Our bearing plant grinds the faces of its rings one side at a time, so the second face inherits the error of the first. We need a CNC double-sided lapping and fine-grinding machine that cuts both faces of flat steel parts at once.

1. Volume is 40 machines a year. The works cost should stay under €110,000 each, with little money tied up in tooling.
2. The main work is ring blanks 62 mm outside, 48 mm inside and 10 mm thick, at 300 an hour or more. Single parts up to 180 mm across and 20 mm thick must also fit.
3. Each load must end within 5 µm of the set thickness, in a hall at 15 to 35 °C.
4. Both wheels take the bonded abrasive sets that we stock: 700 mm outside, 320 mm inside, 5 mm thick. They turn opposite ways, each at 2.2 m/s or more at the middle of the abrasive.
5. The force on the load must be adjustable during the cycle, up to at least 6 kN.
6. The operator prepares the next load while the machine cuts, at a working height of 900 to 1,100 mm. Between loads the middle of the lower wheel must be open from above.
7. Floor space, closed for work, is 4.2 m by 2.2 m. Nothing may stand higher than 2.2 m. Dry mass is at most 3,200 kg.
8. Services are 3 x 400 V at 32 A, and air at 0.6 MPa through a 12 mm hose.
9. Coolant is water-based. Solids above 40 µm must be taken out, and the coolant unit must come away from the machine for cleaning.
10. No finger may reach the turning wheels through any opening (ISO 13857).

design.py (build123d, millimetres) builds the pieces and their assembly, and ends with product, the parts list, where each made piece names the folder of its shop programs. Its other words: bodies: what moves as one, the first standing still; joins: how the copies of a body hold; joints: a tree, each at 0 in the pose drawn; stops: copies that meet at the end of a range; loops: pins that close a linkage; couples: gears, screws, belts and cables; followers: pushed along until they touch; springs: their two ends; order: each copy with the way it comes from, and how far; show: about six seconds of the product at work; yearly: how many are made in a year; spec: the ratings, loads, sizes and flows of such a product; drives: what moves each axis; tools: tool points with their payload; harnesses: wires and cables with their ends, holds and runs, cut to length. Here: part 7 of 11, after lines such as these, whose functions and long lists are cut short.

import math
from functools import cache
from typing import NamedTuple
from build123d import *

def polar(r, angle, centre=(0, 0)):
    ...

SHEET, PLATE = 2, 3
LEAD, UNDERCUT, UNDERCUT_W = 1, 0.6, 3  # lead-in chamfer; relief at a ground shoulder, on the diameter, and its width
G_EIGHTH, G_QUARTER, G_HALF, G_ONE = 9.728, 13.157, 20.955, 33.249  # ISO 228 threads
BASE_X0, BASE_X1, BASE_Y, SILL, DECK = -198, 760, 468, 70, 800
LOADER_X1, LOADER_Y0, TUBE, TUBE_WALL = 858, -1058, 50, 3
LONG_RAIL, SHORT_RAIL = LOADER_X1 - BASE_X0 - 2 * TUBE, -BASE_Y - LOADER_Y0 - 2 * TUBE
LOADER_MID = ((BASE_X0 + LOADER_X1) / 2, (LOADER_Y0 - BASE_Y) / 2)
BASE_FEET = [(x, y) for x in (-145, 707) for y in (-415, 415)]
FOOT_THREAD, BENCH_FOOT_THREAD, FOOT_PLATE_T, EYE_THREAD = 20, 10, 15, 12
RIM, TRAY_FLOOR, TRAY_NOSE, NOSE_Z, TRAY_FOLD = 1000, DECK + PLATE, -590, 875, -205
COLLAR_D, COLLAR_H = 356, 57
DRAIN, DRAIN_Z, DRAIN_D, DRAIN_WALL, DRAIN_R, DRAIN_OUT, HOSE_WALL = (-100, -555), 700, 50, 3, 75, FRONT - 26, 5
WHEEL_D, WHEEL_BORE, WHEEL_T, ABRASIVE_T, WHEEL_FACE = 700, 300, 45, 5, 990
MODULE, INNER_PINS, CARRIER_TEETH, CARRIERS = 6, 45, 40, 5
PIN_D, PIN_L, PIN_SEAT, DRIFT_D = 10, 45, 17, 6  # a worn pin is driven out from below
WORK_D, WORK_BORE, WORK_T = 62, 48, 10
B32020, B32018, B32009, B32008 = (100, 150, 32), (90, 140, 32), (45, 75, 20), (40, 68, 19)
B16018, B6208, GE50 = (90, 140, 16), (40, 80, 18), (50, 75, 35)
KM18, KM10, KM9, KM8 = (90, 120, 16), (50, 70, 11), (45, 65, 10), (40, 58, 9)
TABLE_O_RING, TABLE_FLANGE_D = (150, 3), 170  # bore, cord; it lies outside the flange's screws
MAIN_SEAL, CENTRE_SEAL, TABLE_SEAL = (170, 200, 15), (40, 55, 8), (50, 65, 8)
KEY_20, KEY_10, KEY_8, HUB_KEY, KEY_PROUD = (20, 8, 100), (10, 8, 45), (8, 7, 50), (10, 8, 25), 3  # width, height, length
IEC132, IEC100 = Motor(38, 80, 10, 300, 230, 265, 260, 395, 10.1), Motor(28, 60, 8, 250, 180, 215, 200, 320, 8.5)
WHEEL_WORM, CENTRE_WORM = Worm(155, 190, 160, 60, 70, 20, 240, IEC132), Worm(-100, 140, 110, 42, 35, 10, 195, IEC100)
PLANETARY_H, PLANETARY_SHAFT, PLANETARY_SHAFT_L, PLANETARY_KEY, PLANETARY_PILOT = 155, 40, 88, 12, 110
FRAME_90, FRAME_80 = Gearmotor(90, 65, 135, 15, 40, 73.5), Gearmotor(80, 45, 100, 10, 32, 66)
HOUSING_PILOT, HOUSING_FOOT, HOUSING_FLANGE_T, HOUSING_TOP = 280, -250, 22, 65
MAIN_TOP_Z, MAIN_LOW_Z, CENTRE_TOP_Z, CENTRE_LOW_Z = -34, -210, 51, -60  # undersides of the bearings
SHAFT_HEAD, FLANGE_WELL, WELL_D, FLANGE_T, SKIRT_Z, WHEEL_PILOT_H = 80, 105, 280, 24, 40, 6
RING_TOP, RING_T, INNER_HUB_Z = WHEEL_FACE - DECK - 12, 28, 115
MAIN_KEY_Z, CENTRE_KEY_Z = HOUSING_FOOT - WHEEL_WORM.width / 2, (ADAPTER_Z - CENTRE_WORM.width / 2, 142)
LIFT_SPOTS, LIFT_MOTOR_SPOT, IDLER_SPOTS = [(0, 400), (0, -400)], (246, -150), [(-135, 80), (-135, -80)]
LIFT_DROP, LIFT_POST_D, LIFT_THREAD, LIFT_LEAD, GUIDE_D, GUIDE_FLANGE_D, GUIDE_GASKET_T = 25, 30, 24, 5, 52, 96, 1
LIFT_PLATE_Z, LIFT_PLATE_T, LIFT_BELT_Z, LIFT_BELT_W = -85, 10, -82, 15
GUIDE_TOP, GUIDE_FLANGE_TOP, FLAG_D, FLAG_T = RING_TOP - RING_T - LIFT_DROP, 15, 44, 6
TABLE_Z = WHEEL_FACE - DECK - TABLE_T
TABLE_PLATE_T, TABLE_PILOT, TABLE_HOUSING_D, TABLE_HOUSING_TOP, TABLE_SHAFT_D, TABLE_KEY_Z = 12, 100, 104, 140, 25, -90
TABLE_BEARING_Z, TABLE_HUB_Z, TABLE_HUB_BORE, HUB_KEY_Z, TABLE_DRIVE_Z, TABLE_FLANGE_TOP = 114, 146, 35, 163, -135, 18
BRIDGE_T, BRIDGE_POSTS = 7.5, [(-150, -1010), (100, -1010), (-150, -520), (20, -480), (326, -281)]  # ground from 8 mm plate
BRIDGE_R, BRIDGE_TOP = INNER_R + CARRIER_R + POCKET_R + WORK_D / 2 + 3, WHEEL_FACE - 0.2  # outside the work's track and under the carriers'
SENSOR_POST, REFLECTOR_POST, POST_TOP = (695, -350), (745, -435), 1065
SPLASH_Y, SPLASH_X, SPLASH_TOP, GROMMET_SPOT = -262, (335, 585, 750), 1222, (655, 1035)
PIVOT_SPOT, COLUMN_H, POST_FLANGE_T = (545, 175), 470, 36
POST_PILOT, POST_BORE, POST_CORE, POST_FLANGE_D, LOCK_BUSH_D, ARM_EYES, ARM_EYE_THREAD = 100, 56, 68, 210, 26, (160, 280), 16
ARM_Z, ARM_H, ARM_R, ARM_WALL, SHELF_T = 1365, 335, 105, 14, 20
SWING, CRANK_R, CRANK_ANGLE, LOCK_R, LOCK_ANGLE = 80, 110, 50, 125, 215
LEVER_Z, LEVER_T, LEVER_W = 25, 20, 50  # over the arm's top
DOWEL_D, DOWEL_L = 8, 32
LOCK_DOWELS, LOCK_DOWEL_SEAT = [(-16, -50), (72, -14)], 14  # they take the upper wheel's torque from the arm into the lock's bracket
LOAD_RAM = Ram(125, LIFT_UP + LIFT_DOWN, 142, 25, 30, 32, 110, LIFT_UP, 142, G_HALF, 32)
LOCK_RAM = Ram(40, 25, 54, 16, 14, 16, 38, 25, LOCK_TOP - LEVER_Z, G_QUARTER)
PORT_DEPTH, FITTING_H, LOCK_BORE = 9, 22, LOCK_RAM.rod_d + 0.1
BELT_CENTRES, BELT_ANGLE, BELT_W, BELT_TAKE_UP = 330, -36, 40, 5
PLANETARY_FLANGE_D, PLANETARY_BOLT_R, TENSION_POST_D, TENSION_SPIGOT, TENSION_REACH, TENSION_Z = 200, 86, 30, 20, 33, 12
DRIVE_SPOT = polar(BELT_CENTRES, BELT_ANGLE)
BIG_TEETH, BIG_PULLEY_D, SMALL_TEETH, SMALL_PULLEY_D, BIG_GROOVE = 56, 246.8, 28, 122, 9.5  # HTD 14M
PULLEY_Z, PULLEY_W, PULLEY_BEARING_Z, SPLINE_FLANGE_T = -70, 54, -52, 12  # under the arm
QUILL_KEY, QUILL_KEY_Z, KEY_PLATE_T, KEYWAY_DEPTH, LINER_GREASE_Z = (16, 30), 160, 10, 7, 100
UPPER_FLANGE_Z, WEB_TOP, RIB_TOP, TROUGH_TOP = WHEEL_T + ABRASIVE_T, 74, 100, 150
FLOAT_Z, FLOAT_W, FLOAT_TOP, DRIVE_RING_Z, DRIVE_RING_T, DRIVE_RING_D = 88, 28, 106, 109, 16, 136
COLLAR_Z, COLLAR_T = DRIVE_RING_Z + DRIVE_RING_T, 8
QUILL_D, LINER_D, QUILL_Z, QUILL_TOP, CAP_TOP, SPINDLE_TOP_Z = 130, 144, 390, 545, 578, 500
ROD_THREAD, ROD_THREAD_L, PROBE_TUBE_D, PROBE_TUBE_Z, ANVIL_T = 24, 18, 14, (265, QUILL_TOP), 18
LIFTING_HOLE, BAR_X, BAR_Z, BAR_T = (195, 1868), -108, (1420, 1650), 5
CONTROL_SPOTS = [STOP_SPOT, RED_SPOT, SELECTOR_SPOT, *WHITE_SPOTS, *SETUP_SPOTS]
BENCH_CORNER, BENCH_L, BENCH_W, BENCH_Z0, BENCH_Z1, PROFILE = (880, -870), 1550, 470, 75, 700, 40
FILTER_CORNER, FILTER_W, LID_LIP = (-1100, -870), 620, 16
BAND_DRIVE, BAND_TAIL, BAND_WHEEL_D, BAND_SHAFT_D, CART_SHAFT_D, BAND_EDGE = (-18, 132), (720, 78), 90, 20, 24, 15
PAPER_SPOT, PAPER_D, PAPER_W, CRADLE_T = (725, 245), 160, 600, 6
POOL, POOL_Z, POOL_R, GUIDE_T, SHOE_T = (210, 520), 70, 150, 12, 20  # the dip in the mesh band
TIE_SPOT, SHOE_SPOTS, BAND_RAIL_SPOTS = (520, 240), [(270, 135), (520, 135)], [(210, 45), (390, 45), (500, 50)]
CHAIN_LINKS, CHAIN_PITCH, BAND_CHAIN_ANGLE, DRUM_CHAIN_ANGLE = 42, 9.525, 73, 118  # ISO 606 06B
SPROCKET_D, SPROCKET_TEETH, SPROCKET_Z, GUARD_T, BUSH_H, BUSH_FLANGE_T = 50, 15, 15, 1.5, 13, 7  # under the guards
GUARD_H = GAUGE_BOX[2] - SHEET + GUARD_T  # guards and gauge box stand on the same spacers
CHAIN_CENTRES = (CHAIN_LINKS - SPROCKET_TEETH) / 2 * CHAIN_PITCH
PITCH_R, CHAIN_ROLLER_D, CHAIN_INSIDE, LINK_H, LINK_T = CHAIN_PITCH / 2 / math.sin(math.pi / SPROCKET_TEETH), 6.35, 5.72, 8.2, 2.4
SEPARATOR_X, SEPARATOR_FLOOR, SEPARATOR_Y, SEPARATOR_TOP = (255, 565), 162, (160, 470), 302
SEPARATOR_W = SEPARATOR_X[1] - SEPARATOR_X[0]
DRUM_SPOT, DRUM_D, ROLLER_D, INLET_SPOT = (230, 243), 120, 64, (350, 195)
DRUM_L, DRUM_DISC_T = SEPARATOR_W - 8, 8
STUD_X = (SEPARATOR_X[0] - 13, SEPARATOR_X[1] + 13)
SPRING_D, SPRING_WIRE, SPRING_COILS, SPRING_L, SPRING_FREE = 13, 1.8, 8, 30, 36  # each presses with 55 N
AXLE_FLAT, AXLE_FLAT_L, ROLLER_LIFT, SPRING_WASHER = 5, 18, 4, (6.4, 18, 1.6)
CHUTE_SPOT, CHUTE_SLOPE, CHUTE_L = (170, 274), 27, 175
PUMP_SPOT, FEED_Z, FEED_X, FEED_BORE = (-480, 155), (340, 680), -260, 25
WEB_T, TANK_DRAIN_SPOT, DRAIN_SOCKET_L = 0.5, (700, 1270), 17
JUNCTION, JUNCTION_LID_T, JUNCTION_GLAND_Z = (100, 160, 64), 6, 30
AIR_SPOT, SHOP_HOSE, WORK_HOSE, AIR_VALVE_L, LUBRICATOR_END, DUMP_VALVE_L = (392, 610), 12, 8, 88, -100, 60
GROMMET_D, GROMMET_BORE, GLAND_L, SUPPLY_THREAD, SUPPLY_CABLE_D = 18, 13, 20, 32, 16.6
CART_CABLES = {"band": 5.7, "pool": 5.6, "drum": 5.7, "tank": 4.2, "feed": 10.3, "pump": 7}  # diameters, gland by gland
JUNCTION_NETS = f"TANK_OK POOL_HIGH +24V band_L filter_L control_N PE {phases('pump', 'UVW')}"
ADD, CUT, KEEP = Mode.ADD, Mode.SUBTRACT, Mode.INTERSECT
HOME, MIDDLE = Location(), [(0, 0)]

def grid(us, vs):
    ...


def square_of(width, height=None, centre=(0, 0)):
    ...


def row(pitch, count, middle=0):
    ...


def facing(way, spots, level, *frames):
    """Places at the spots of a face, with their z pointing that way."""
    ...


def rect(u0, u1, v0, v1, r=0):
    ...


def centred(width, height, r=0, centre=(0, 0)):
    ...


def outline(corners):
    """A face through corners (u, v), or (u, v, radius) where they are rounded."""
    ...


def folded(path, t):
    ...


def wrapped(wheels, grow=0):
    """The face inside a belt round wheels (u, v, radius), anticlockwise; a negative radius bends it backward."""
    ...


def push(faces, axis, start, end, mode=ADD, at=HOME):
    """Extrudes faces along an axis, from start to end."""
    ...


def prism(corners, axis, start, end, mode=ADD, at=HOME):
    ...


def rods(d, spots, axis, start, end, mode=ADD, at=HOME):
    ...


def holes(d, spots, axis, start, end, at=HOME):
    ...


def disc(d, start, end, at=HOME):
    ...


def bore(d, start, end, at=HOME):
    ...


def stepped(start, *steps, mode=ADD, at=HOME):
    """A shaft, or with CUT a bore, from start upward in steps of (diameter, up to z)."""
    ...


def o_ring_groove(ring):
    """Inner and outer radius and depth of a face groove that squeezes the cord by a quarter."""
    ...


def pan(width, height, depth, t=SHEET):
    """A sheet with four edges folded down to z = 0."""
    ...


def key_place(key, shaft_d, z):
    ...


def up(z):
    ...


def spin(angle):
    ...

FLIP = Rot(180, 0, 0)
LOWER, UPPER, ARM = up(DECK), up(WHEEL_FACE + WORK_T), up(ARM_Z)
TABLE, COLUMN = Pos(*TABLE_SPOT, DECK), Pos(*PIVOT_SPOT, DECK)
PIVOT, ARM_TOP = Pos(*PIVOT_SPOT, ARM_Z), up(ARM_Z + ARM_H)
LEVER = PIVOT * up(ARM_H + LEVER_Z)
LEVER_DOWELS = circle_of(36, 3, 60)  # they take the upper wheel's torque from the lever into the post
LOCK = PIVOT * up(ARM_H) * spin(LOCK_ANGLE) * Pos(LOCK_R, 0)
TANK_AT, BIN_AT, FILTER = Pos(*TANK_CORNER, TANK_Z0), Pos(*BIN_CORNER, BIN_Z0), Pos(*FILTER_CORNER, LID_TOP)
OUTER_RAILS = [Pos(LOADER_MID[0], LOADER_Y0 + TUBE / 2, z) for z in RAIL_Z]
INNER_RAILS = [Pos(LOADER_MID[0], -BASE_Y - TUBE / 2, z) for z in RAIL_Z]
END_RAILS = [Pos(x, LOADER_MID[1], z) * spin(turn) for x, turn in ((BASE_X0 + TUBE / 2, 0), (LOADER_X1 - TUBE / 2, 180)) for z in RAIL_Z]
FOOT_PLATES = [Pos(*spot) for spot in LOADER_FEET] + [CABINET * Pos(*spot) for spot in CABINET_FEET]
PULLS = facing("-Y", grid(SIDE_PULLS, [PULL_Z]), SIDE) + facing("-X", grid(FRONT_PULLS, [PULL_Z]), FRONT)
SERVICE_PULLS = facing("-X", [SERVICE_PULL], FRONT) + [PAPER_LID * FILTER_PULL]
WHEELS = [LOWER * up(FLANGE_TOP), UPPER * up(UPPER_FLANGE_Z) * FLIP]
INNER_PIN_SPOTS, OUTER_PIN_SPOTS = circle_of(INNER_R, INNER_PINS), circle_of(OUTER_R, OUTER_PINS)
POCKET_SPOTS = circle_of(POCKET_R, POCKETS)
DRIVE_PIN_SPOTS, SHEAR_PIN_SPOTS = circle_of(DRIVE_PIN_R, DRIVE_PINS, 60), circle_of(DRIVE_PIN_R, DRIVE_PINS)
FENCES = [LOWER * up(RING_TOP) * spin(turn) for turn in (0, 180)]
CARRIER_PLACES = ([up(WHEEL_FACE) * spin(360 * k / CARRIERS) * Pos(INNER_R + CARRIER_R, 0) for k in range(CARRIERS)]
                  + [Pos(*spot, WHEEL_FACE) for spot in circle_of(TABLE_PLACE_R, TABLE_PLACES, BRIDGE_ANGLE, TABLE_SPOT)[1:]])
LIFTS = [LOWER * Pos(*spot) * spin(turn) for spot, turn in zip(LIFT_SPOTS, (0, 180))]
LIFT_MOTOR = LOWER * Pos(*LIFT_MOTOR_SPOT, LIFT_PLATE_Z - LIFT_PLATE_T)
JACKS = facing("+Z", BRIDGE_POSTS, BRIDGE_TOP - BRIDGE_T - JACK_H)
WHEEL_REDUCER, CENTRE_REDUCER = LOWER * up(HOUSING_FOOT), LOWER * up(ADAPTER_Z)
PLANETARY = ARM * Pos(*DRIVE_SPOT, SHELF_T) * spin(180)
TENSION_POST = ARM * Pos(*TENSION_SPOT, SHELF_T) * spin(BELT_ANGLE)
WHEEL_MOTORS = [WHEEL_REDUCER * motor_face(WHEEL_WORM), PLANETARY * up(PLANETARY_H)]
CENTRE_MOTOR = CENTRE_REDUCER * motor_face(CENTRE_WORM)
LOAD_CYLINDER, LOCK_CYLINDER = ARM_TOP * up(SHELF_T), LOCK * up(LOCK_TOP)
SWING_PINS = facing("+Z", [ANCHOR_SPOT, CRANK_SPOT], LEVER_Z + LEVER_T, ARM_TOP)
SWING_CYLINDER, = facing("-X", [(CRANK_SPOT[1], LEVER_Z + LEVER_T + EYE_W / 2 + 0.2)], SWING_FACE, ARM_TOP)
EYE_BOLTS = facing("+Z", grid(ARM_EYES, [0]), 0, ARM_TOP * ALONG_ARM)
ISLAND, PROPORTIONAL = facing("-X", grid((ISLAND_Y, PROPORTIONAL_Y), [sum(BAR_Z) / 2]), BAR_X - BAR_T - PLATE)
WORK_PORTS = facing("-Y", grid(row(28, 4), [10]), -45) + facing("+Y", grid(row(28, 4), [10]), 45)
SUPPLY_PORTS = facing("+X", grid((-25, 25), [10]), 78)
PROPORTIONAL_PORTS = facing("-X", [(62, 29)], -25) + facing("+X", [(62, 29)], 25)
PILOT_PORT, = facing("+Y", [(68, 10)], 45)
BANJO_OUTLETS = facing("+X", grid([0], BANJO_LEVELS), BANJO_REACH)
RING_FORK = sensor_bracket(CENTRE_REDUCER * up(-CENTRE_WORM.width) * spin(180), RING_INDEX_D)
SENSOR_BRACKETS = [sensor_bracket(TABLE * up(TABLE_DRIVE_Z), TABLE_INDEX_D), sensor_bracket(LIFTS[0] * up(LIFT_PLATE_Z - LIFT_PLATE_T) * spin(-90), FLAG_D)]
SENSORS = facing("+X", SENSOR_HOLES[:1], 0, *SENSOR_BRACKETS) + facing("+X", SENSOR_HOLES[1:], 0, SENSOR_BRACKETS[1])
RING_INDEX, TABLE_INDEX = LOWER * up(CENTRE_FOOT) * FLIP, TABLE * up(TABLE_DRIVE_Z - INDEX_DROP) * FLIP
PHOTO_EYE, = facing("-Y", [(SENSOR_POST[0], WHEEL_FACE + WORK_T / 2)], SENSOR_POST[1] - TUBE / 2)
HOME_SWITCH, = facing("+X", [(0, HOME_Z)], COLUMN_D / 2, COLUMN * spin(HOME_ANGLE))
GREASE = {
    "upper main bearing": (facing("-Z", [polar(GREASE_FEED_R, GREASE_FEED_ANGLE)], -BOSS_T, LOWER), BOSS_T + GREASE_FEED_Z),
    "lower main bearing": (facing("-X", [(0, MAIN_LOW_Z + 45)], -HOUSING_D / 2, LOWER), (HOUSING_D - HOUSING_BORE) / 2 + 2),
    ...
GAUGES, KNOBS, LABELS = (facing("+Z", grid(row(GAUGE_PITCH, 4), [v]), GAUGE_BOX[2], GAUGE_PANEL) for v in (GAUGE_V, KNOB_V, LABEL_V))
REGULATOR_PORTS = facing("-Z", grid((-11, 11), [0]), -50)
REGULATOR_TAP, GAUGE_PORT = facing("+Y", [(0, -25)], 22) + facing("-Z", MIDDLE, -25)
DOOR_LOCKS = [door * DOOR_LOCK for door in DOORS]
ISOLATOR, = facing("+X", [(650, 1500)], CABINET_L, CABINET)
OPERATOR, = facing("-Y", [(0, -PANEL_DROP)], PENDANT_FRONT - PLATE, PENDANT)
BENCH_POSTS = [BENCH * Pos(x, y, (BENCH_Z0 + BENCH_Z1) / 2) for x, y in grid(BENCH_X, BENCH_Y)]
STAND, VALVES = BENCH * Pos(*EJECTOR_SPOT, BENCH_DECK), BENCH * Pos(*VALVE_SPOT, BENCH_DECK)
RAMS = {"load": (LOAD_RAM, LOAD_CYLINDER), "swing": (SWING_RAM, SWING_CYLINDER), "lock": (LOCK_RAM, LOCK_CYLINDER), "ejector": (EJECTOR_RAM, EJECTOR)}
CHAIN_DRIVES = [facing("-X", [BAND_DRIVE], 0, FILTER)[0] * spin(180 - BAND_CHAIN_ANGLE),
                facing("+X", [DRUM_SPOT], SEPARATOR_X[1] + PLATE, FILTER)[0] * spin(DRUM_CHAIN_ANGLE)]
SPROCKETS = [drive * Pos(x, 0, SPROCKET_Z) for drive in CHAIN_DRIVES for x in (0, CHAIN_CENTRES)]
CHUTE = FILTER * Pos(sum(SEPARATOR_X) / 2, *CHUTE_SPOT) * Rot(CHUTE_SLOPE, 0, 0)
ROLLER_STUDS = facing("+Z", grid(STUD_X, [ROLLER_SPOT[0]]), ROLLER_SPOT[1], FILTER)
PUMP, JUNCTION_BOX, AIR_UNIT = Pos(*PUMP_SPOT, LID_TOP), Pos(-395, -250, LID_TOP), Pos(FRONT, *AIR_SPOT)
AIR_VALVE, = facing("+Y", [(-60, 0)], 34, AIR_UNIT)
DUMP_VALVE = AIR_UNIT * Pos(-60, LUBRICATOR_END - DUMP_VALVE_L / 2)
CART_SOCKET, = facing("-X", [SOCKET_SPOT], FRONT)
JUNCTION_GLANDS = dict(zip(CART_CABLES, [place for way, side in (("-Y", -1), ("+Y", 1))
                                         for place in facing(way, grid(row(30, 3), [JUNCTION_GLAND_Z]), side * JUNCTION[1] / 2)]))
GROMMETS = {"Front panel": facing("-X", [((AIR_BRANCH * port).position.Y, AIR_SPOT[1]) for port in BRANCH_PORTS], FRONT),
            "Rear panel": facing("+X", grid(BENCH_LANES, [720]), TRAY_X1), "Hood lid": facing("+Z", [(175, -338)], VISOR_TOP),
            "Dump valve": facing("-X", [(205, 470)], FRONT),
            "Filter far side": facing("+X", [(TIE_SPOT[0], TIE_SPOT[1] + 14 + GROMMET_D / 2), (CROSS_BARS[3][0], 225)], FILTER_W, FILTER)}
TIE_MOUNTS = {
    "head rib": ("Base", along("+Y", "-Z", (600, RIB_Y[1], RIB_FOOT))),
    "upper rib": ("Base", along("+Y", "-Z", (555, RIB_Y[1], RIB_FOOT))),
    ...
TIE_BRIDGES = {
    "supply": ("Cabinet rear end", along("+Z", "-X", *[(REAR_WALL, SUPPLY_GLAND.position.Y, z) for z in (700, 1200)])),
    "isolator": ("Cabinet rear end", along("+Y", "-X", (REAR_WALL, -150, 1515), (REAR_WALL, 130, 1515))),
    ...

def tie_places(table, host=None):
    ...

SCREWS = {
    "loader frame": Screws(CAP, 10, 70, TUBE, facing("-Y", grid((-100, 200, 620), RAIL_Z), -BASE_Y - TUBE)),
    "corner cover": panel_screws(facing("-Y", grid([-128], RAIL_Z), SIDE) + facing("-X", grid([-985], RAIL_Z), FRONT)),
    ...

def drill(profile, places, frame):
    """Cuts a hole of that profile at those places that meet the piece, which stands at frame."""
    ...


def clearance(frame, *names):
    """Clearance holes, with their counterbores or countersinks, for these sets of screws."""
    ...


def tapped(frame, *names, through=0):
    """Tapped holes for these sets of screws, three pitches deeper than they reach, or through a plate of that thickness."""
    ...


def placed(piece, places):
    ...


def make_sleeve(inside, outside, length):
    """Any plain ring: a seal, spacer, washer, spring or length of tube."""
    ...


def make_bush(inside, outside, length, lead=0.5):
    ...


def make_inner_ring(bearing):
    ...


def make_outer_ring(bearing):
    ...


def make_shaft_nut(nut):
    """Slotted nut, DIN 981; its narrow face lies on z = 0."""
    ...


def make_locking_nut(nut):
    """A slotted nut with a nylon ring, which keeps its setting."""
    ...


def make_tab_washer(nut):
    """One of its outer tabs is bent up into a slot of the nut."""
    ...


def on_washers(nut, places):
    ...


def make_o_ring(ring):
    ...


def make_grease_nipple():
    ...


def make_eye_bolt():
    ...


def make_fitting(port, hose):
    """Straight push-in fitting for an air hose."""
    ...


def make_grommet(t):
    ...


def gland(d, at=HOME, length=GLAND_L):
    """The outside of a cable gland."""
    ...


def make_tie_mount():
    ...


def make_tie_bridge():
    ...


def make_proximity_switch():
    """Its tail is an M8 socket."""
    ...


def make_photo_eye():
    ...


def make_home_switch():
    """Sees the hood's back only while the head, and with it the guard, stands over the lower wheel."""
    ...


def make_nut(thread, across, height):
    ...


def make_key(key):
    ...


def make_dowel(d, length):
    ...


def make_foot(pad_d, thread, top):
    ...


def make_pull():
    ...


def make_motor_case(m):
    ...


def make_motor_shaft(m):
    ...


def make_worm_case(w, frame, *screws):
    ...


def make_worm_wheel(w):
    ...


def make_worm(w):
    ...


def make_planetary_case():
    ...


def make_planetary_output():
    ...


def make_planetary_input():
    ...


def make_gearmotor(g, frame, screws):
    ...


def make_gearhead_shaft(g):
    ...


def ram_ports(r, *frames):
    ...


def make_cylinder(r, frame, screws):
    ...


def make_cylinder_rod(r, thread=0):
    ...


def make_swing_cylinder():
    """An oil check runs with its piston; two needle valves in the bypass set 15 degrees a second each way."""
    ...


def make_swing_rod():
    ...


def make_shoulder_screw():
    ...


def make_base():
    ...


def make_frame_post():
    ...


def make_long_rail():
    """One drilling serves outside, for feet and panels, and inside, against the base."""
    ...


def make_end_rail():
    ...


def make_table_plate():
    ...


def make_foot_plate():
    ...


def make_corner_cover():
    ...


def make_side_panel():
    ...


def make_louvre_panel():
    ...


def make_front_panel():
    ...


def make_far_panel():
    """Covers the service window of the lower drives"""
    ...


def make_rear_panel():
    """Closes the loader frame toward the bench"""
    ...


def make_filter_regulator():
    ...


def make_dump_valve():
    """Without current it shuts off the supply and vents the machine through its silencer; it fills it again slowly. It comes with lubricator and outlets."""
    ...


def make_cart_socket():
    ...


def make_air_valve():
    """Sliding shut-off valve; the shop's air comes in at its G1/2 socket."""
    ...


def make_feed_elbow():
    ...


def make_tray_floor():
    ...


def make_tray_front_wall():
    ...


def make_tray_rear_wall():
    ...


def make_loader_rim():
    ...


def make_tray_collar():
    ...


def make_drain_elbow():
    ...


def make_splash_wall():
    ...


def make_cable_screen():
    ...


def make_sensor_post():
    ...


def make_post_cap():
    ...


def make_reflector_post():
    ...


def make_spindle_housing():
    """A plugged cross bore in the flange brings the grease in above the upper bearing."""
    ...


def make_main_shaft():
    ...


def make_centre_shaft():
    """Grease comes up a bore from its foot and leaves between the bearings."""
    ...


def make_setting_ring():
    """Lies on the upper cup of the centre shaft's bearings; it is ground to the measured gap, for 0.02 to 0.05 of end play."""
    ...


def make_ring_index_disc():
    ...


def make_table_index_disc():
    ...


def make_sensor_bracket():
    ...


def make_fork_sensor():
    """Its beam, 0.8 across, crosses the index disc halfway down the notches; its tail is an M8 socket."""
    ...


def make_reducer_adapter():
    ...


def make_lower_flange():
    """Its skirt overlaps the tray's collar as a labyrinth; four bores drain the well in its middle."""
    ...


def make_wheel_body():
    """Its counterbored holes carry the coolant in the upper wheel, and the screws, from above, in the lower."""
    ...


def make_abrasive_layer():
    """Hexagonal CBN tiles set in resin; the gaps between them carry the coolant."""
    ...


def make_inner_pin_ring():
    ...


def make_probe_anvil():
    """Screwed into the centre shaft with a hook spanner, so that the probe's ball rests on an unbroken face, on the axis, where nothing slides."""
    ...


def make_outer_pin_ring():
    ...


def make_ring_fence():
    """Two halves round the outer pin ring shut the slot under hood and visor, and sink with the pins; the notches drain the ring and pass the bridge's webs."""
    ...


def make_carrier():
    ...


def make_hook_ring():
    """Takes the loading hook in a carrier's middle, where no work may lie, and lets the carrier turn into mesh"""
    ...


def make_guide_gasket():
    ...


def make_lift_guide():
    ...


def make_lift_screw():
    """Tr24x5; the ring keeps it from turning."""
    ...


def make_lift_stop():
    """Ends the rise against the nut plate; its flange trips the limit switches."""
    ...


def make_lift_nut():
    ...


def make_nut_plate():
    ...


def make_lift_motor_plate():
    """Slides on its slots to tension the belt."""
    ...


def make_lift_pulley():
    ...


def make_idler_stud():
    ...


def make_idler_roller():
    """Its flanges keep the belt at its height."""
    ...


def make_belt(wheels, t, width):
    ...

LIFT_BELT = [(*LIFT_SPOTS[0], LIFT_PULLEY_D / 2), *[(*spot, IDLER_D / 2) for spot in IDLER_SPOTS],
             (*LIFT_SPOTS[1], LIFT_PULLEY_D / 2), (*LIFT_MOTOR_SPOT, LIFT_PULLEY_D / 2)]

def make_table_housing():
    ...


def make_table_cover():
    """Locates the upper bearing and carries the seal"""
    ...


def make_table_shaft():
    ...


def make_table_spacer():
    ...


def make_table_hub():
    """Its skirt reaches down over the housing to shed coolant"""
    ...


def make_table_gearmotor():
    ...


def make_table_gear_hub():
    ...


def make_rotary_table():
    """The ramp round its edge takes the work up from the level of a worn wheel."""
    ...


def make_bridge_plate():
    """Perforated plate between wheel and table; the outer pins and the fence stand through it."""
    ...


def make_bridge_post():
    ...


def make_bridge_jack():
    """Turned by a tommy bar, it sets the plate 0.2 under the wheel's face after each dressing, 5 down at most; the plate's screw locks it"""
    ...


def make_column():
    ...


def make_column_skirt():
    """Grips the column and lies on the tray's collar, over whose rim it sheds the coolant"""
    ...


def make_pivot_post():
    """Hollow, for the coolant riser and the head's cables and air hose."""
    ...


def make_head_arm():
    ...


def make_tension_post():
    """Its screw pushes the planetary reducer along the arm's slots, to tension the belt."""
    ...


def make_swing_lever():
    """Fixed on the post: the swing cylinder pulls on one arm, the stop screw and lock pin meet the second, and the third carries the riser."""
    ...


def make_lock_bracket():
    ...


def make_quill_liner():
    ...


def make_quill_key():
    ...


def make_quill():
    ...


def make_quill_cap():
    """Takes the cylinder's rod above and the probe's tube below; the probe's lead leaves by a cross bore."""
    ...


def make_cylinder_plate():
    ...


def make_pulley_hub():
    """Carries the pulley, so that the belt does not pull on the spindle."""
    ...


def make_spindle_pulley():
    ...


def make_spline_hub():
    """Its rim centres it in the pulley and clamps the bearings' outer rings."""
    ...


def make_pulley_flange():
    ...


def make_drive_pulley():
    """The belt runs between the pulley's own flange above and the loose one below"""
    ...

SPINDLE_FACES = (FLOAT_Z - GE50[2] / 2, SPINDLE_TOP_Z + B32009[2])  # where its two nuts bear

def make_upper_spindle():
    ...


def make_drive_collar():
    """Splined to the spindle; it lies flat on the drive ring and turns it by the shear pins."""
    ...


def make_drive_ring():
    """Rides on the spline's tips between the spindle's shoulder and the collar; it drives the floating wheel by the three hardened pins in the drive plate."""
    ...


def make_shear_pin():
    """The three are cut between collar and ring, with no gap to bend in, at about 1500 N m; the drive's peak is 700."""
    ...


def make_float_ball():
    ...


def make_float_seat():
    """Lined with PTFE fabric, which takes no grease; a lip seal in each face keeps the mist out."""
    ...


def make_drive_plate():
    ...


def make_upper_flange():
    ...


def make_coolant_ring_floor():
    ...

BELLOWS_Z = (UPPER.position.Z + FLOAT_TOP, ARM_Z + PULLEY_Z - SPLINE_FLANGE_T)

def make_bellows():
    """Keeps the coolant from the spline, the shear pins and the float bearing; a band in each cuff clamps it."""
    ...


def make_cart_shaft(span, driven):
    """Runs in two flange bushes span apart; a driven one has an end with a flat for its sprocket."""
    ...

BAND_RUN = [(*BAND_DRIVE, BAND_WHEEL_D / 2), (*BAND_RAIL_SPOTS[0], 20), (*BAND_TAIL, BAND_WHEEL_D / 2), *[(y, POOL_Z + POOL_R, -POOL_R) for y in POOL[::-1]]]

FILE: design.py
def make_band_rail():
    """Lies between the band's two runs"""
    with BuildPart() as part:
        push([wrapped([(*BAND_RAIL_SPOTS[0], 20), (POOL[1] - 20, POOL_Z - 20, 20)], -0.2)], "X", 0, GUIDE_T)
        holes(6, BAND_RAIL_SPOTS, "X", 0, GUIDE_T)
    return part.part


def make_sprocket():
    """ISO 606 06B"""
    seat, flank = CHAIN_ROLLER_D / 2 + 0.05, 25
    apex = (PITCH_R - seat / math.sin(math.radians(flank)), 0)
    gap = outline([(*apex, seat), polar(12, -flank, apex), polar(12, flank, apex)])
    with BuildPart() as part:
        stepped(0, (24, 9), (SPROCKET_D, 14))
        push([spin(360 * k / SPROCKET_TEETH) * gap for k in range(SPROCKET_TEETH)], "Z", 9, 14, CUT)
        bore(FRAME_80.shaft_d, 0, 14)
        tapped(SPROCKETS[0], "sprockets")
    return part.part


def make_chain():
    wheels = [(x, 0, PITCH_R) for x in (0, CHAIN_CENTRES)]
    plates = (wrapped(wheels, LINK_H / 2) - wrapped(wheels, -LINK_H / 2)).faces()
    with BuildPart() as part:
        for start in (-LINK_T, CHAIN_INSIDE):
            push(plates, "Z", start, start + LINK_T)
        rods(CHAIN_ROLLER_D, grid(row(CHAIN_PITCH, 10, CHAIN_CENTRES / 2), (-PITCH_R, PITCH_R)), "Z", 0, CHAIN_INSIDE)
    return part.part


def make_chain_guard():
    with BuildPart() as part:
        pan(CHAIN_CENTRES + 84, 84, GUARD_H, GUARD_T)
        clearance(CHAIN_DRIVES[0] * Pos(CHAIN_CENTRES / 2, 0), "chain guards")
    return part.part


def make_tie_rod():
    with BuildPart() as part:
        rods(16, MIDDLE, "X", PLATE, FILTER_W - PLATE)
        tapped(FILTER * Pos(0, *TIE_SPOT), "filter sides")
    return part.part


def make_paper_cradle():
    with BuildPart() as part:
        prism(centred(50, 50, 4), "Z", 0, CRADLE_T)
        prism(rect(-10.1, 10.1, -10, 40, 10.1), "Z", 0, CRADLE_T, CUT)
    return part.part


def make_paper_axle():
    return make_dowel(20, FILTER_W - 2 * PLATE - 0.4)


def make_paper_roll():
    core = FILTER_W / 2 - PLATE - CRADLE_T - 0.2
    with BuildPart() as part:
        stepped(-core, (40, -PAPER_W / 2), (PAPER_D, PAPER_W / 2), (40, core))
        bore(20.2, -core, core)
    return part.part


def make_paper_web():
    """Runs off the roll's underside into the pool, and on the mesh over the nose."""
    y, z = PAPER_SPOT
    run = [BAND_RUN[0], (y + 175, -z, 10), (y + 175, z + 85, 10), (y, z, -PAPER_D / 2 - 2 - WEB_T), *BAND_RUN[-2:]]
    with BuildPart() as part:
        push([wrapped(run, 2 + WEB_T)], "X", -PAPER_W / 2, PAPER_W / 2)
        push([wrapped(run, 2)], "X", -PAPER_W / 2, PAPER_W / 2, CUT)
        prism([(-80, 75), BAND_DRIVE, *[(edge, POOL_Z - 10) for edge in POOL], (y + 50, POOL_Z), (y + 50, z), (-80, z)], "X", -PAPER_W / 2, PAPER_W / 2, KEEP)
    return part.part


def junction_terminals(cable):
    """Each net has a terminal with three entries on either side, one for each gland."""
    k = list(CART_CABLES).index(cable)
    return facing("+Y" if k > 2 else "-Y", grid(row(6, len(JUNCTION_NETS.split())), [row(12, 3, JUNCTION_GLAND_Z)[k % 3]]), 10 if k > 2 else -10)


def make_junction_box():
    width, length, height = JUNCTION
    with BuildPart() as part:
        prism(centred(132, 40, 6), "Z", 0, 4)
        prism(centred(width, length, 8), "Z", 0, height)
        push([outline(rect(3 - width / 2, width / 2 - 3, side * 10, side * (length / 2 - 3), 5)) for side in (-1, 1)], "Z", 3, height, CUT)
        prism(centred(width - 28, 30), "Z", height - 12, height, CUT)
        for cable, place in JUNCTION_GLANDS.items():
            gland(20, place)
            bore(CART_CABLES[cable], -3, GLAND_L, place)
            drill(rect(0, 2, -6, 0), junction_terminals(cable), HOME)
        clearance(JUNCTION_BOX, "junction box")
        tapped(JUNCTION_BOX, "junction lid")
    return part.part


def make_junction_lid():
    with BuildPart() as part:
        prism(centred(*JUNCTION[:2], 8), "Z", JUNCTION[2], JUNCTION[2] + JUNCTION_LID_T)
        clearance(JUNCTION_BOX, "junction lid")
    return part.part


def make_separator_side(near):
    """The far side rises to a horn that carries the drum's gearmotor, and takes the inlet."""
    y0, y1 = SEPARATOR_Y
    frame = FILTER * Pos(SEPARATOR_X[0] - PLATE if near else SEPARATOR_X[1], 0)
    horn = [(y0, SEPARATOR_TOP)] if near else [(232, SEPARATOR_TOP), (232, 335, 5), (187, 419, 5), (108, 377, 5), (150, 298)]
    with BuildPart() as part:
        prism([(y0, SEPARATOR_FLOOR), (y1, SEPARATOR_FLOOR), (y1, SEPARATOR_TOP), *horn, (y0 - 50, 275), (y0 - 50, 235)], "X", 0, PLATE)
        holes(BAND_SHAFT_D + 6, [DRUM_SPOT], "X", 0, PLATE)
        if not near:
            holes(16, [polar(CHAIN_CENTRES, DRUM_CHAIN_ANGLE, DRUM_SPOT)], "X", 0, PLATE)
            holes(DRAIN_D, [INLET_SPOT], "X", 0, PLATE)
        clearance(frame, "cart motors")
        tapped(frame, "bushes", "chain guards")
    return part.part


def make_separator_near_side():
    return make_separator_side(True)


def make_separator_far_side():
    return make_separator_side(False)


def make_separator_trough():
    """The coolant passes under the drum and leaves by a slot in the front wall"""
    y0, y1 = SEPARATOR_Y
    with BuildPart() as part:
        prism(folded([(y0, 255), (y0, SEPARATOR_FLOOR), (y1, SEPARATOR_FLOOR), (y1, SEPARATOR_TOP)], SHEET), "X", *SEPARATOR_X)
        prism(centred(SEPARATOR_W - 50, 24, 6, (sum(SEPARATOR_X) / 2, 228)), "Y", y0, y0 + SHEET, CUT)
        clearance(FILTER, "separator")
    return part.part


def make_inlet_pipe():
    return make_sleeve(DRAIN_D - 4, DRAIN_D, FILTER_W + 15 - SEPARATOR_X[1])


def make_sludge_chute():
    half = SEPARATOR_W / 2
    with BuildPart() as part:
        prism(folded([(-half, 30), (-half, -SHEET), (half, -SHEET), (half, 30)], SHEET), "Y", -CHUTE_L, 0)
        tapped(CHUTE, "scraper")
    return part.part


SCRAPER_EDGE, SCRAPER_BEVEL = (14.5, 0.4), 16


def make_scraper():
    heel = SCRAPER_EDGE[0] - (SHEET - SCRAPER_EDGE[1]) / math.tan(math.radians(SCRAPER_BEVEL))
    with BuildPart() as part:
        prism([(-45, 0), (SCRAPER_EDGE[0], 0), SCRAPER_EDGE, (heel, SHEET), (-45, SHEET)], "X", 8 - SEPARATOR_W / 2, SEPARATOR_W / 2 - 8)
        clearance(CHUTE, "scraper")
    return part.part


def make_drum_shaft():
    return make_cart_shaft(SEPARATOR_W + 2 * PLATE, True)


def make_drum_shell():
    return make_sleeve(DRUM_D - 2, DRUM_D, DRUM_L)


def make_drum_disc():
    return make_sleeve(CART_SHAFT_D + 0.2, DRUM_D - 2, DRUM_DISC_T)


def make_roller_axle():
    half = SEPARATOR_W / 2 + 22
    with BuildPart() as part:
        disc(16, -half, half)
        for side in (-1, 1):
            prism(rect(-8, 8, AXLE_FLAT, 8), "Z", side * (half - AXLE_FLAT_L), side * half, CUT)
        holes(6.6, grid([0], row(STUD_X[1] - STUD_X[0], 2)), "Y", -8, 8)
    return part.part


def make_roller_spring():
    return make_sleeve(SPRING_D - 2 * SPRING_WIRE, SPRING_D, SPRING_L)


def make_stop_sleeve():
    """Guides the spring and ends the roller's lift"""
    return make_sleeve(7, 9, SPRING_L - ROLLER_LIFT)


def make_stud_lug():
    with BuildPart() as part:
        prism(centred(20, 16), "Z", -45, -29)
        tapped(ROLLER_STUDS[0], "roller studs")
    return part.part


# ---------------------------------------------------------------- assembly
AT_32020 = [LOWER * up(MAIN_TOP_Z), PIVOT]
AT_32018 = [LOWER * up(MAIN_LOW_Z), PIVOT * up(ARM_H - B32018[2])]
AT_32008 = [LOWER * up(z) for z in (CENTRE_LOW_Z, CENTRE_TOP_Z)]
AT_32009 = [UPPER * up(z) for z in (QUILL_Z, SPINDLE_TOP_Z)]
AT_16018 = [ARM * up(PULLEY_BEARING_Z + k * B16018[2]) for k in (1, 0)]
AT_6208 = [TABLE * up(z) for z in (-TABLE_PLATE_T, TABLE_BEARING_Z)]
AT_KM18 = [AT_32018[0] * FLIP, PIVOT * up(ARM_H), AT_16018[1] * FLIP]
AT_KM9, AT_KM8 = [UPPER * up(SPINDLE_FACES[1]), UPPER * up(SPINDLE_FACES[0]) * FLIP], [AT_6208[0] * FLIP]
FOOT_NUTS = facing("-Z", BASE_FEET, SILL) + facing("-Z", MIDDLE, SILL - FOOT_PLATE_T, *FOOT_PLATES)
IDLERS = facing("+Z", IDLER_SPOTS, LIFT_PLATE_Z, LOWER)
LOCK_NUTS = [SCREWS["swing stop"].places[0] * up(-15), *facing("+X", [(0, TENSION_Z)], TENSION_POST_D / 2, TENSION_POST)]
BENCH_OPENING, BENCH_MID = BENCH_Z1 - BENCH_Z0 - 2 * PROFILE, (BENCH_Z0 + BENCH_Z1) / 2
# A strip's x points along its panel, its y into the bench.
LONG_STRIPS = [post * turn for post, turn in zip(BENCH_POSTS, (HOME, FLIP, Rot(0, 180, 0), spin(180)))]
END_STRIPS = [place * spin(90) * FLIP for place in LONG_STRIPS]
BAND_GUIDES, BAND_SHOES = ([FILTER * Pos(x, 0) for x in (PLATE, FILTER_W - PLATE - t)] for t in (GUIDE_T, SHOE_T))
PANEL_NUTS = ([place * up(-SHEET) * FLIP for place in (*GAUGES, *DOOR_LOCKS, ISOLATOR)]
              + facing("-Z", CONTROL_SPOTS, -PLATE, OPERATOR))
SERVICES = ("swing", "load", "lift", "lock")  # the island's valves and their regulators, from the far side
# The ports of each kind of push-in fitting, by name
FITTINGS = {
    "Hose fitting": {
        **dict(zip(("ejector front", "ejector rear"), ram_ports(*RAMS["ejector"]))), "pad up": VALVES * WORK_PORTS[0], "pad down": VALVES * WORK_PORTS[1],
        **{f"{name} valve": ISLAND * port for name, port in zip(SERVICES, WORK_PORTS)}, "swing back": ISLAND * WORK_PORTS[4], "lock back": ISLAND * WORK_PORTS[7],
        **{f"proportional {side}": PROPORTIONAL * port for side, port in zip(("out", "in"), PROPORTIONAL_PORTS)},
        **{f"{name} {side}": knob * port for name, knob in zip(SERVICES, KNOBS) for side, port in zip(("in", "out"), REGULATOR_PORTS)},
        "head supply": ISLAND * SUPPLY_PORTS[1], "bench supply": VALVES * SUPPLY_PORTS[1], **dict(zip(("swing front", "swing rear"), ram_ports(*RAMS["swing"]))),
        "pilot supply": ISLAND * PILOT_PORT, **dict(zip(("lock front", "lock rear"), ram_ports(*RAMS["lock"])))},
    "Gauge fitting": {**{f"{name} gauge": gauge * GAUGE_PORT for name, gauge in zip(SERVICES, GAUGES)},
                      **{f"{name} tap": knob * REGULATOR_TAP for name, knob in zip(SERVICES, KNOBS)}},
    "Inlet fitting": {"inlet": AIR_VALVE * up(AIR_VALVE_L)},
}
SPARE_PORTS = [ISLAND * port for port in WORK_PORTS[5:7]]
BANJOS = [port * spin(turn) for port, turn in zip(ram_ports(LOAD_RAM), (30, -15))]
BANJO_PORTS = {"load front": BANJOS[0] * BANJO_OUTLETS[0], "pilot": BANJOS[0] * BANJO_OUTLETS[1], "load rear": BANJOS[1] * BANJO_OUTLETS[0]}

if __name__ == "__main__":
    assembly = Compound(children=[
        make_base(),  # Base-1
        *placed(make_foot(100, FOOT_THREAD, 105), [Pos(*spot) for spot in BASE_FEET] + FOOT_PLATES),  # Levelling foot
        *placed(make_nut(FOOT_THREAD, 30, 10), FOOT_NUTS),  # Foot nut
        *placed(make_frame_post(), facing("+Z", square_of(LONG_RAIL + TUBE, SHORT_RAIL + TUBE, LOADER_MID), SILL)),  # Frame post
        *placed(make_long_rail(), OUTER_RAILS + INNER_RAILS),  # Long rail
        *placed(make_end_rail(), END_RAILS),  # End rail
        TABLE * make_table_plate(),  # Table plate-1
        *placed(make_foot_plate(), [place * up(SILL) for place in FOOT_PLATES]),  # Foot plate
        make_corner_cover(),  # Corner cover-1
        make_side_panel(),  # Side panel-1
        make_louvre_panel(),  # Louvre panel-1
        make_front_panel(),  # Front panel-1
        make_far_panel(),  # Far panel-1
        make_rear_panel(),  # Rear panel-1
        *placed(make_pull(), PULLS + SERVICE_PULLS),  # Recessed pull
        AIR_UNIT * make_filter_regulator(),  # Filter regulator-1
        DUMP_VALVE * make_dump_valve(),  # Dump valve-1
        AIR_VALVE * make_air_valve(),  # Air valve-1
        *placed(make_fitting(G_HALF, SHOP_HOSE), FITTINGS["Inlet fitting"].values()),  # Inlet fitting
        CART_SOCKET * make_cart_socket(),  # Cart socket-1
        *placed(make_tie_mount(), tie_places(TIE_MOUNTS)),  # Tie mount
        *placed(make_tie_bridge(), tie_places(TIE_BRIDGES)),  # Tie bridge
        *placed(make_grommet(SHEET), GROMMETS["Front panel"] + GROMMETS["Rear panel"] + GROMMETS["Hood lid"] + GROMMETS["Dump valve"] + GROMMETS["Filter far side"]
                + facing("-Y", [GROMMET_SPOT], SPLASH_Y)),  # Cable grommet
        *placed(make_feed_elbow(), facing("-X", [(PUMP_SPOT[1], FEED_Z[1])], BASE_X0)),  # Feed elbow

        make_tray_floor(),  # Tray floor-1
        make_tray_front_wall(),  # Tray front wall-1
        make_tray_rear_wall(),  # Tray rear wall-1
        make_loader_rim(),  # Loader rim-1
        *placed(make_tray_collar(), facing("+Z", MIDDLE + [PIVOT_SPOT], TRAY_FLOOR)),  # Tray collar
        Pos(*DRAIN, TRAY_FLOOR) * make_drain_elbow(),  # Drain elbow-1
        make_splash_wall(),  # Splash wall-1
        make_cable_screen(),  # Cable screen-1
        Pos(*SENSOR_POST, TRAY_FLOOR) * make_sensor_post(),  # Sensor post-1
        Pos(*SENSOR_POST, POST_TOP) * make_post_cap(),  # Post cap-1
        PHOTO_EYE * make_photo_eye(),  # Carrier sensor-1
        Pos(*REFLECTOR_POST, TRAY_FLOOR) * make_reflector_post(),  # Reflector post-1

        LOWER * make_spindle_housing(),  # Spindle housing-1

        LOWER * make_main_shaft(),  # Main shaft-1
        LOWER * make_centre_shaft(),  # Centre shaft-1
        *placed(make_inner_ring(B32020), AT_32020),  # Bearing 32020 inner
        *placed(make_outer_ring(B32020), AT_32020),  # Bearing 32020 outer
        *placed(make_inner_ring(B32018), AT_32018),  # Bearing 32018 inner
        *placed(make_outer_ring(B32018), AT_32018),  # Bearing 32018 outer
        *placed(make_inner_ring(B32008), AT_32008),  # Bearing 32008 inner
        *placed(make_outer_ring(B32008), AT_32008),  # Bearing 32008 outer
        AT_32008[1] * up(B32008[2]) * make_setting_ring(),  # Setting ring-1
        LOWER * up(HOUSING_TOP - MAIN_SEAL[2]) * make_sleeve(*MAIN_SEAL),  # Main seal-1
        LOWER * up(FLANGE_WELL - CENTRE_SEAL[2]) * make_sleeve(*CENTRE_SEAL),  # Centre seal-1
        *placed(make_tab_washer(KM18), AT_KM18),  # Tab washer MB18
        *placed(make_shaft_nut(KM18), on_washers(KM18, AT_KM18)),  # Shaft nut KM18
        LOWER * key_place(KEY_20, WHEEL_WORM.bore, MAIN_KEY_Z) * make_key(KEY_20),  # Main key-1
        *placed(make_key(KEY_10), [LOWER * key_place(KEY_10, CENTRE_WORM.bore, z) for z in CENTRE_KEY_Z]),  # Centre key
        WHEEL_REDUCER * make_worm_case(WHEEL_WORM, WHEEL_REDUCER, "wheel reducer", "adapter", "lower motor"),  # Wheel reducer case-1
        WHEEL_REDUCER * make_worm_wheel(WHEEL_WORM),  # Wheel reducer output-1
        WHEEL_MOTORS[0] * make_worm(WHEEL_WORM),  # Wheel reducer input-1
        CENTRE_REDUCER * make_reducer_adapter(),  # Reducer adapter-1
        CENTRE_REDUCER * make_worm_case(CENTRE_WORM, CENTRE_REDUCER, "centre reducer", "centre motor", "ring switch"),  # Centre reducer case-1
        CENTRE_REDUCER * make_worm_wheel(CENTRE_WORM),  # Centre reducer output-1
        CENTRE_MOTOR * make_worm(CENTRE_WORM),  # Centre reducer input-1
        *placed(make_motor_case(IEC132), WHEEL_MOTORS),  # Wheel motor case
        *placed(make_motor_shaft(IEC132), WHEEL_MOTORS),  # Wheel motor shaft
        CENTRE_MOTOR * make_motor_case(IEC100),  # Centre motor case-1
        CENTRE_MOTOR * make_motor_shaft(IEC100),  # Centre motor shaft-1
        RING_INDEX * make_ring_index_disc(),  # Ring index disc-1
        RING_FORK * make_fork_sensor(),  # Fork sensor-1
        *placed(make_sensor_bracket(), SENSOR_BRACKETS),  # Sensor bracket
        *placed(make_proximity_switch(), SENSORS),  # Proximity switch
        *placed(make_grease_nipple(), [place for places, depth in GREASE.values() for place in places]),  # Grease nipple
        LOWER * make_lower_flange(),  # Lower flange-1
        *placed(make_wheel_body(), WHEELS),  # Wheel body
        *placed(make_abrasive_layer(), [place * up(WHEEL_T) for place in WHEELS]),  # Abrasive layer
        LOWER * make_inner_pin_ring(),  # Inner pin ring-1
        LOWER * up(RING_TOP) * make_probe_anvil(),  # Probe anvil-1
        LOWER * up(RING_TOP) * make_outer_pin_ring(),  # Outer pin ring-1
        *placed(make_dowel(PIN_D, PIN_L), facing("+Z", INNER_PIN_SPOTS + OUTER_PIN_SPOTS, RING_TOP - PIN_SEAT, LOWER)
                + facing("+Z", DRIVE_PIN_SPOTS, WEB_TOP, UPPER)),  # Ring pin
        *placed(make_ring_fence(), FENCES),  # Ring fence
        *placed(make_carrier(), CARRIER_PLACES),  # Carrier
        *placed(make_hook_ring(), CARRIER_PLACES[:CARRIERS]),  # Hook ring
        *placed(make_sleeve(WORK_BORE, WORK_D, WORK_T), facing("+Z", POCKET_SPOTS, 0, *CARRIER_PLACES)),  # Workpiece

        *placed(make_lift_guide(), LIFTS),  # Lift guide
        *placed(make_guide_gasket(), [place * up(PLATE) for place in LIFTS]),  # Guide gasket
        *placed(make_sleeve(LIFT_POST_D, 40, 5), [place * up(GUIDE_TOP - 6) for place in LIFTS]),  # Lift wiper
        *placed(make_lift_screw(), LIFTS),  # Lift screw
        *placed(make_lift_nut(), [place * up(LIFT_PLATE_Z) for place in LIFTS]),  # Lift nut
        *placed(make_nut_plate(), [place * up(LIFT_PLATE_Z) for place in LIFTS]),  # Nut plate
        *placed(make_lift_stop(), [place * up(LIFT_PLATE_Z - LIFT_PLATE_T) for place in LIFTS]),  # Lift stop
        LIFT_MOTOR * make_lift_motor_plate(),  # Lift motor plate-1
        LIFT_MOTOR * make_gearmotor(FRAME_90, LIFT_MOTOR, "lift motor"),  # Lift motor-1
        LIFT_MOTOR * make_gearhead_shaft(FRAME_90),  # Lift motor shaft-1
        LIFT_MOTOR * make_lift_pulley(),  # Lift pulley-1
        *placed(make_idler_stud(), IDLERS),  # Idler stud
        *placed(make_idler_roller(), IDLERS),  # Idler roller
        LOWER * up(LIFT_BELT_Z) * make_belt(LIFT_BELT, 2, LIFT_BELT_W),  # Lift belt-1

        TABLE * make_table_housing(),  # Table housing-1
        TABLE * make_table_shaft(),  # Table shaft-1
        *placed(make_inner_ring(B6208), AT_6208),  # Bearing 6208 inner
        *placed(make_outer_ring(B6208), AT_6208),  # Bearing 6208 outer
        *placed(make_locking_nut(KM8), AT_KM8),  # Shaft nut KM8
        TABLE * key_place(KEY_8, TABLE_SHAFT_D, TABLE_KEY_Z) * make_key(KEY_8),  # Table key-1
        TABLE * up(PLATE + o_ring_groove(TABLE_O_RING)[2] / 2) * make_o_ring(TABLE_O_RING),  # Table O ring-1
        AT_6208[0] * up(B6208[2]) * make_table_spacer(),  # Table spacer-1
        TABLE * make_table_cover(),  # Table cover-1
        TABLE * up(TABLE_HOUSING_TOP + PLATE - TABLE_SEAL[2]) * make_sleeve(*TABLE_SEAL),  # Table seal-1
        TABLE * key_place(HUB_KEY, TABLE_HUB_BORE, HUB_KEY_Z) * make_key(HUB_KEY),  # Hub key-1
        TABLE * make_table_hub(),  # Table hub-1
        TABLE_INDEX * make_table_index_disc(),  # Table index disc-1
        TABLE * make_table_gearmotor(),  # Table gearmotor-1
        TABLE * make_table_gear_hub(),  # Table gearmotor hub-1
        TABLE * up(TABLE_Z) * make_rotary_table(),  # Rotary table-1
        up(BRIDGE_TOP) * make_bridge_plate(),  # Bridge plate-1
        *placed(make_bridge_post(), facing("+Z", BRIDGE_POSTS, TRAY_FLOOR)),  # Bridge post
        *placed(make_bridge_jack(), JACKS),  # Bridge jack

        COLUMN * make_column(),  # Column-1
        COLUMN * up(PLATE + COLLAR_H) * make_column_skirt(),  # Column skirt-1
        HOME_SWITCH * make_home_switch(),  # Home switch-1
        PIVOT * make_pivot_post(),  # Pivot post-1
        ARM * make_head_arm(),  # Head arm-1
        LEVER * make_swing_lever(),  # Swing lever-1
        LEVER * Pos(*polar(LOCK_R, LOCK_ANGLE)) * make_bush(LOCK_BORE, LOCK_BUSH_D, LEVER_T, LEAD),  # Lock bush-1
        *placed(make_dowel(DOWEL_D, DOWEL_L), facing("-Z", LEVER_DOWELS, LEVER_T, LEVER) + facing("+Z", LOCK_DOWELS, -LOCK_DOWEL_SEAT, LOCK)),  # Lever dowel
        *placed(make_eye_bolt(), EYE_BOLTS),  # Eye bolt
        SWING_CYLINDER * make_swing_cylinder(),  # Swing cylinder-1
        SWING_CYLINDER * make_swing_rod(),  # Swing rod-1
        *placed(make_shoulder_screw(), SWING_PINS),  # Shoulder screw
        LOCK * make_lock_bracket(),  # Lock bracket-1
        LOCK_CYLINDER * make_cylinder(LOCK_RAM, LOCK_CYLINDER, "lock cylinder"),  # Lock cylinder-1
        LOCK_CYLINDER * make_cylinder_rod(LOCK_RAM),  # Lock pin-1
        ARM * make_quill_liner(),  # Quill liner-1
        ARM * Pos(BAR_X, 0, QUILL_KEY_Z) * make_quill_key(),  # Quill key-1
        UPPER * up(QUILL_Z) * make_quill(),  # Quill-1
        UPPER * up(QUILL_TOP) * make_quill_cap(),  # Quill cap-1
        LOAD_CYLINDER * make_cylinder_plate(),  # Cylinder plate-1
        LOAD_CYLINDER * make_cylinder(LOAD_RAM, LOAD_CYLINDER, "load cylinder"),  # Load cylinder-1
        LOAD_CYLINDER * make_cylinder_rod(LOAD_RAM, ROD_THREAD),  # Load rod-1
        ARM * make_pulley_hub(),  # Pulley hub-1
        *placed(make_inner_ring(B16018), AT_16018),  # Bearing 16018 inner
        *placed(make_outer_ring(B16018), AT_16018),  # Bearing 16018 outer
        ARM * up(PULLEY_Z) * make_spindle_pulley(),  # Spindle pulley-1
        ARM * up(PULLEY_Z) * make_spline_hub(),  # Spline hub-1
        PLANETARY * make_planetary_case(),  # Planetary case-1
        PLANETARY * make_planetary_output(),  # Planetary output-1
        WHEEL_MOTORS[1] * make_planetary_input(),  # Planetary input-1
        PLANETARY * up(-PLANETARY_SHAFT_L) * make_drive_pulley(),  # Drive pulley-1
        PLANETARY * up(-PLANETARY_SHAFT_L - 6) * make_pulley_flange(),  # Pulley flange-1
        TENSION_POST * make_tension_post(),  # Tension post-1
        ARM * up(PULLEY_Z + 5) * make_belt([(0, 0, BIG_PULLEY_D / 2), (*DRIVE_SPOT, SMALL_PULLEY_D / 2)], 4, BELT_W),  # Spindle belt-1
        UPPER * make_upper_spindle(),  # Upper spindle-1
        UPPER * up(COLLAR_Z) * make_drive_collar(),  # Drive collar-1
        *placed(make_inner_ring(B32009), AT_32009),  # Bearing 32009 inner
        *placed(make_outer_ring(B32009), AT_32009),  # Bearing 32009 outer
        *placed(make_tab_washer(KM9), AT_KM9),  # Tab washer MB9
        *placed(make_shaft_nut(KM9), on_washers(KM9, AT_KM9)),  # Shaft nut KM9
        up(BELLOWS_Z[0]) * make_bellows(),  # Spindle bellows-1
        *placed(make_shear_pin(), facing("-Z", SHEAR_PIN_SPOTS, COLLAR_Z + COLLAR_T, UPPER)),  # Shear pin
        UPPER * up(DRIVE_RING_Z) * make_drive_ring(),  # Drive ring-1
        UPPER * up(FLOAT_Z) * make_float_ball(),  # Float bearing inner-1
        UPPER * up(FLOAT_Z) * make_float_seat(),  # Float bearing outer-1
        UPPER * up(WEB_TOP) * make_drive_plate(),  # Drive plate-1
        UPPER * make_upper_flange(),  # Upper flange-1
        UPPER * up(RIB_TOP) * make_coolant_ring_floor(),  # Coolant ring floor-1
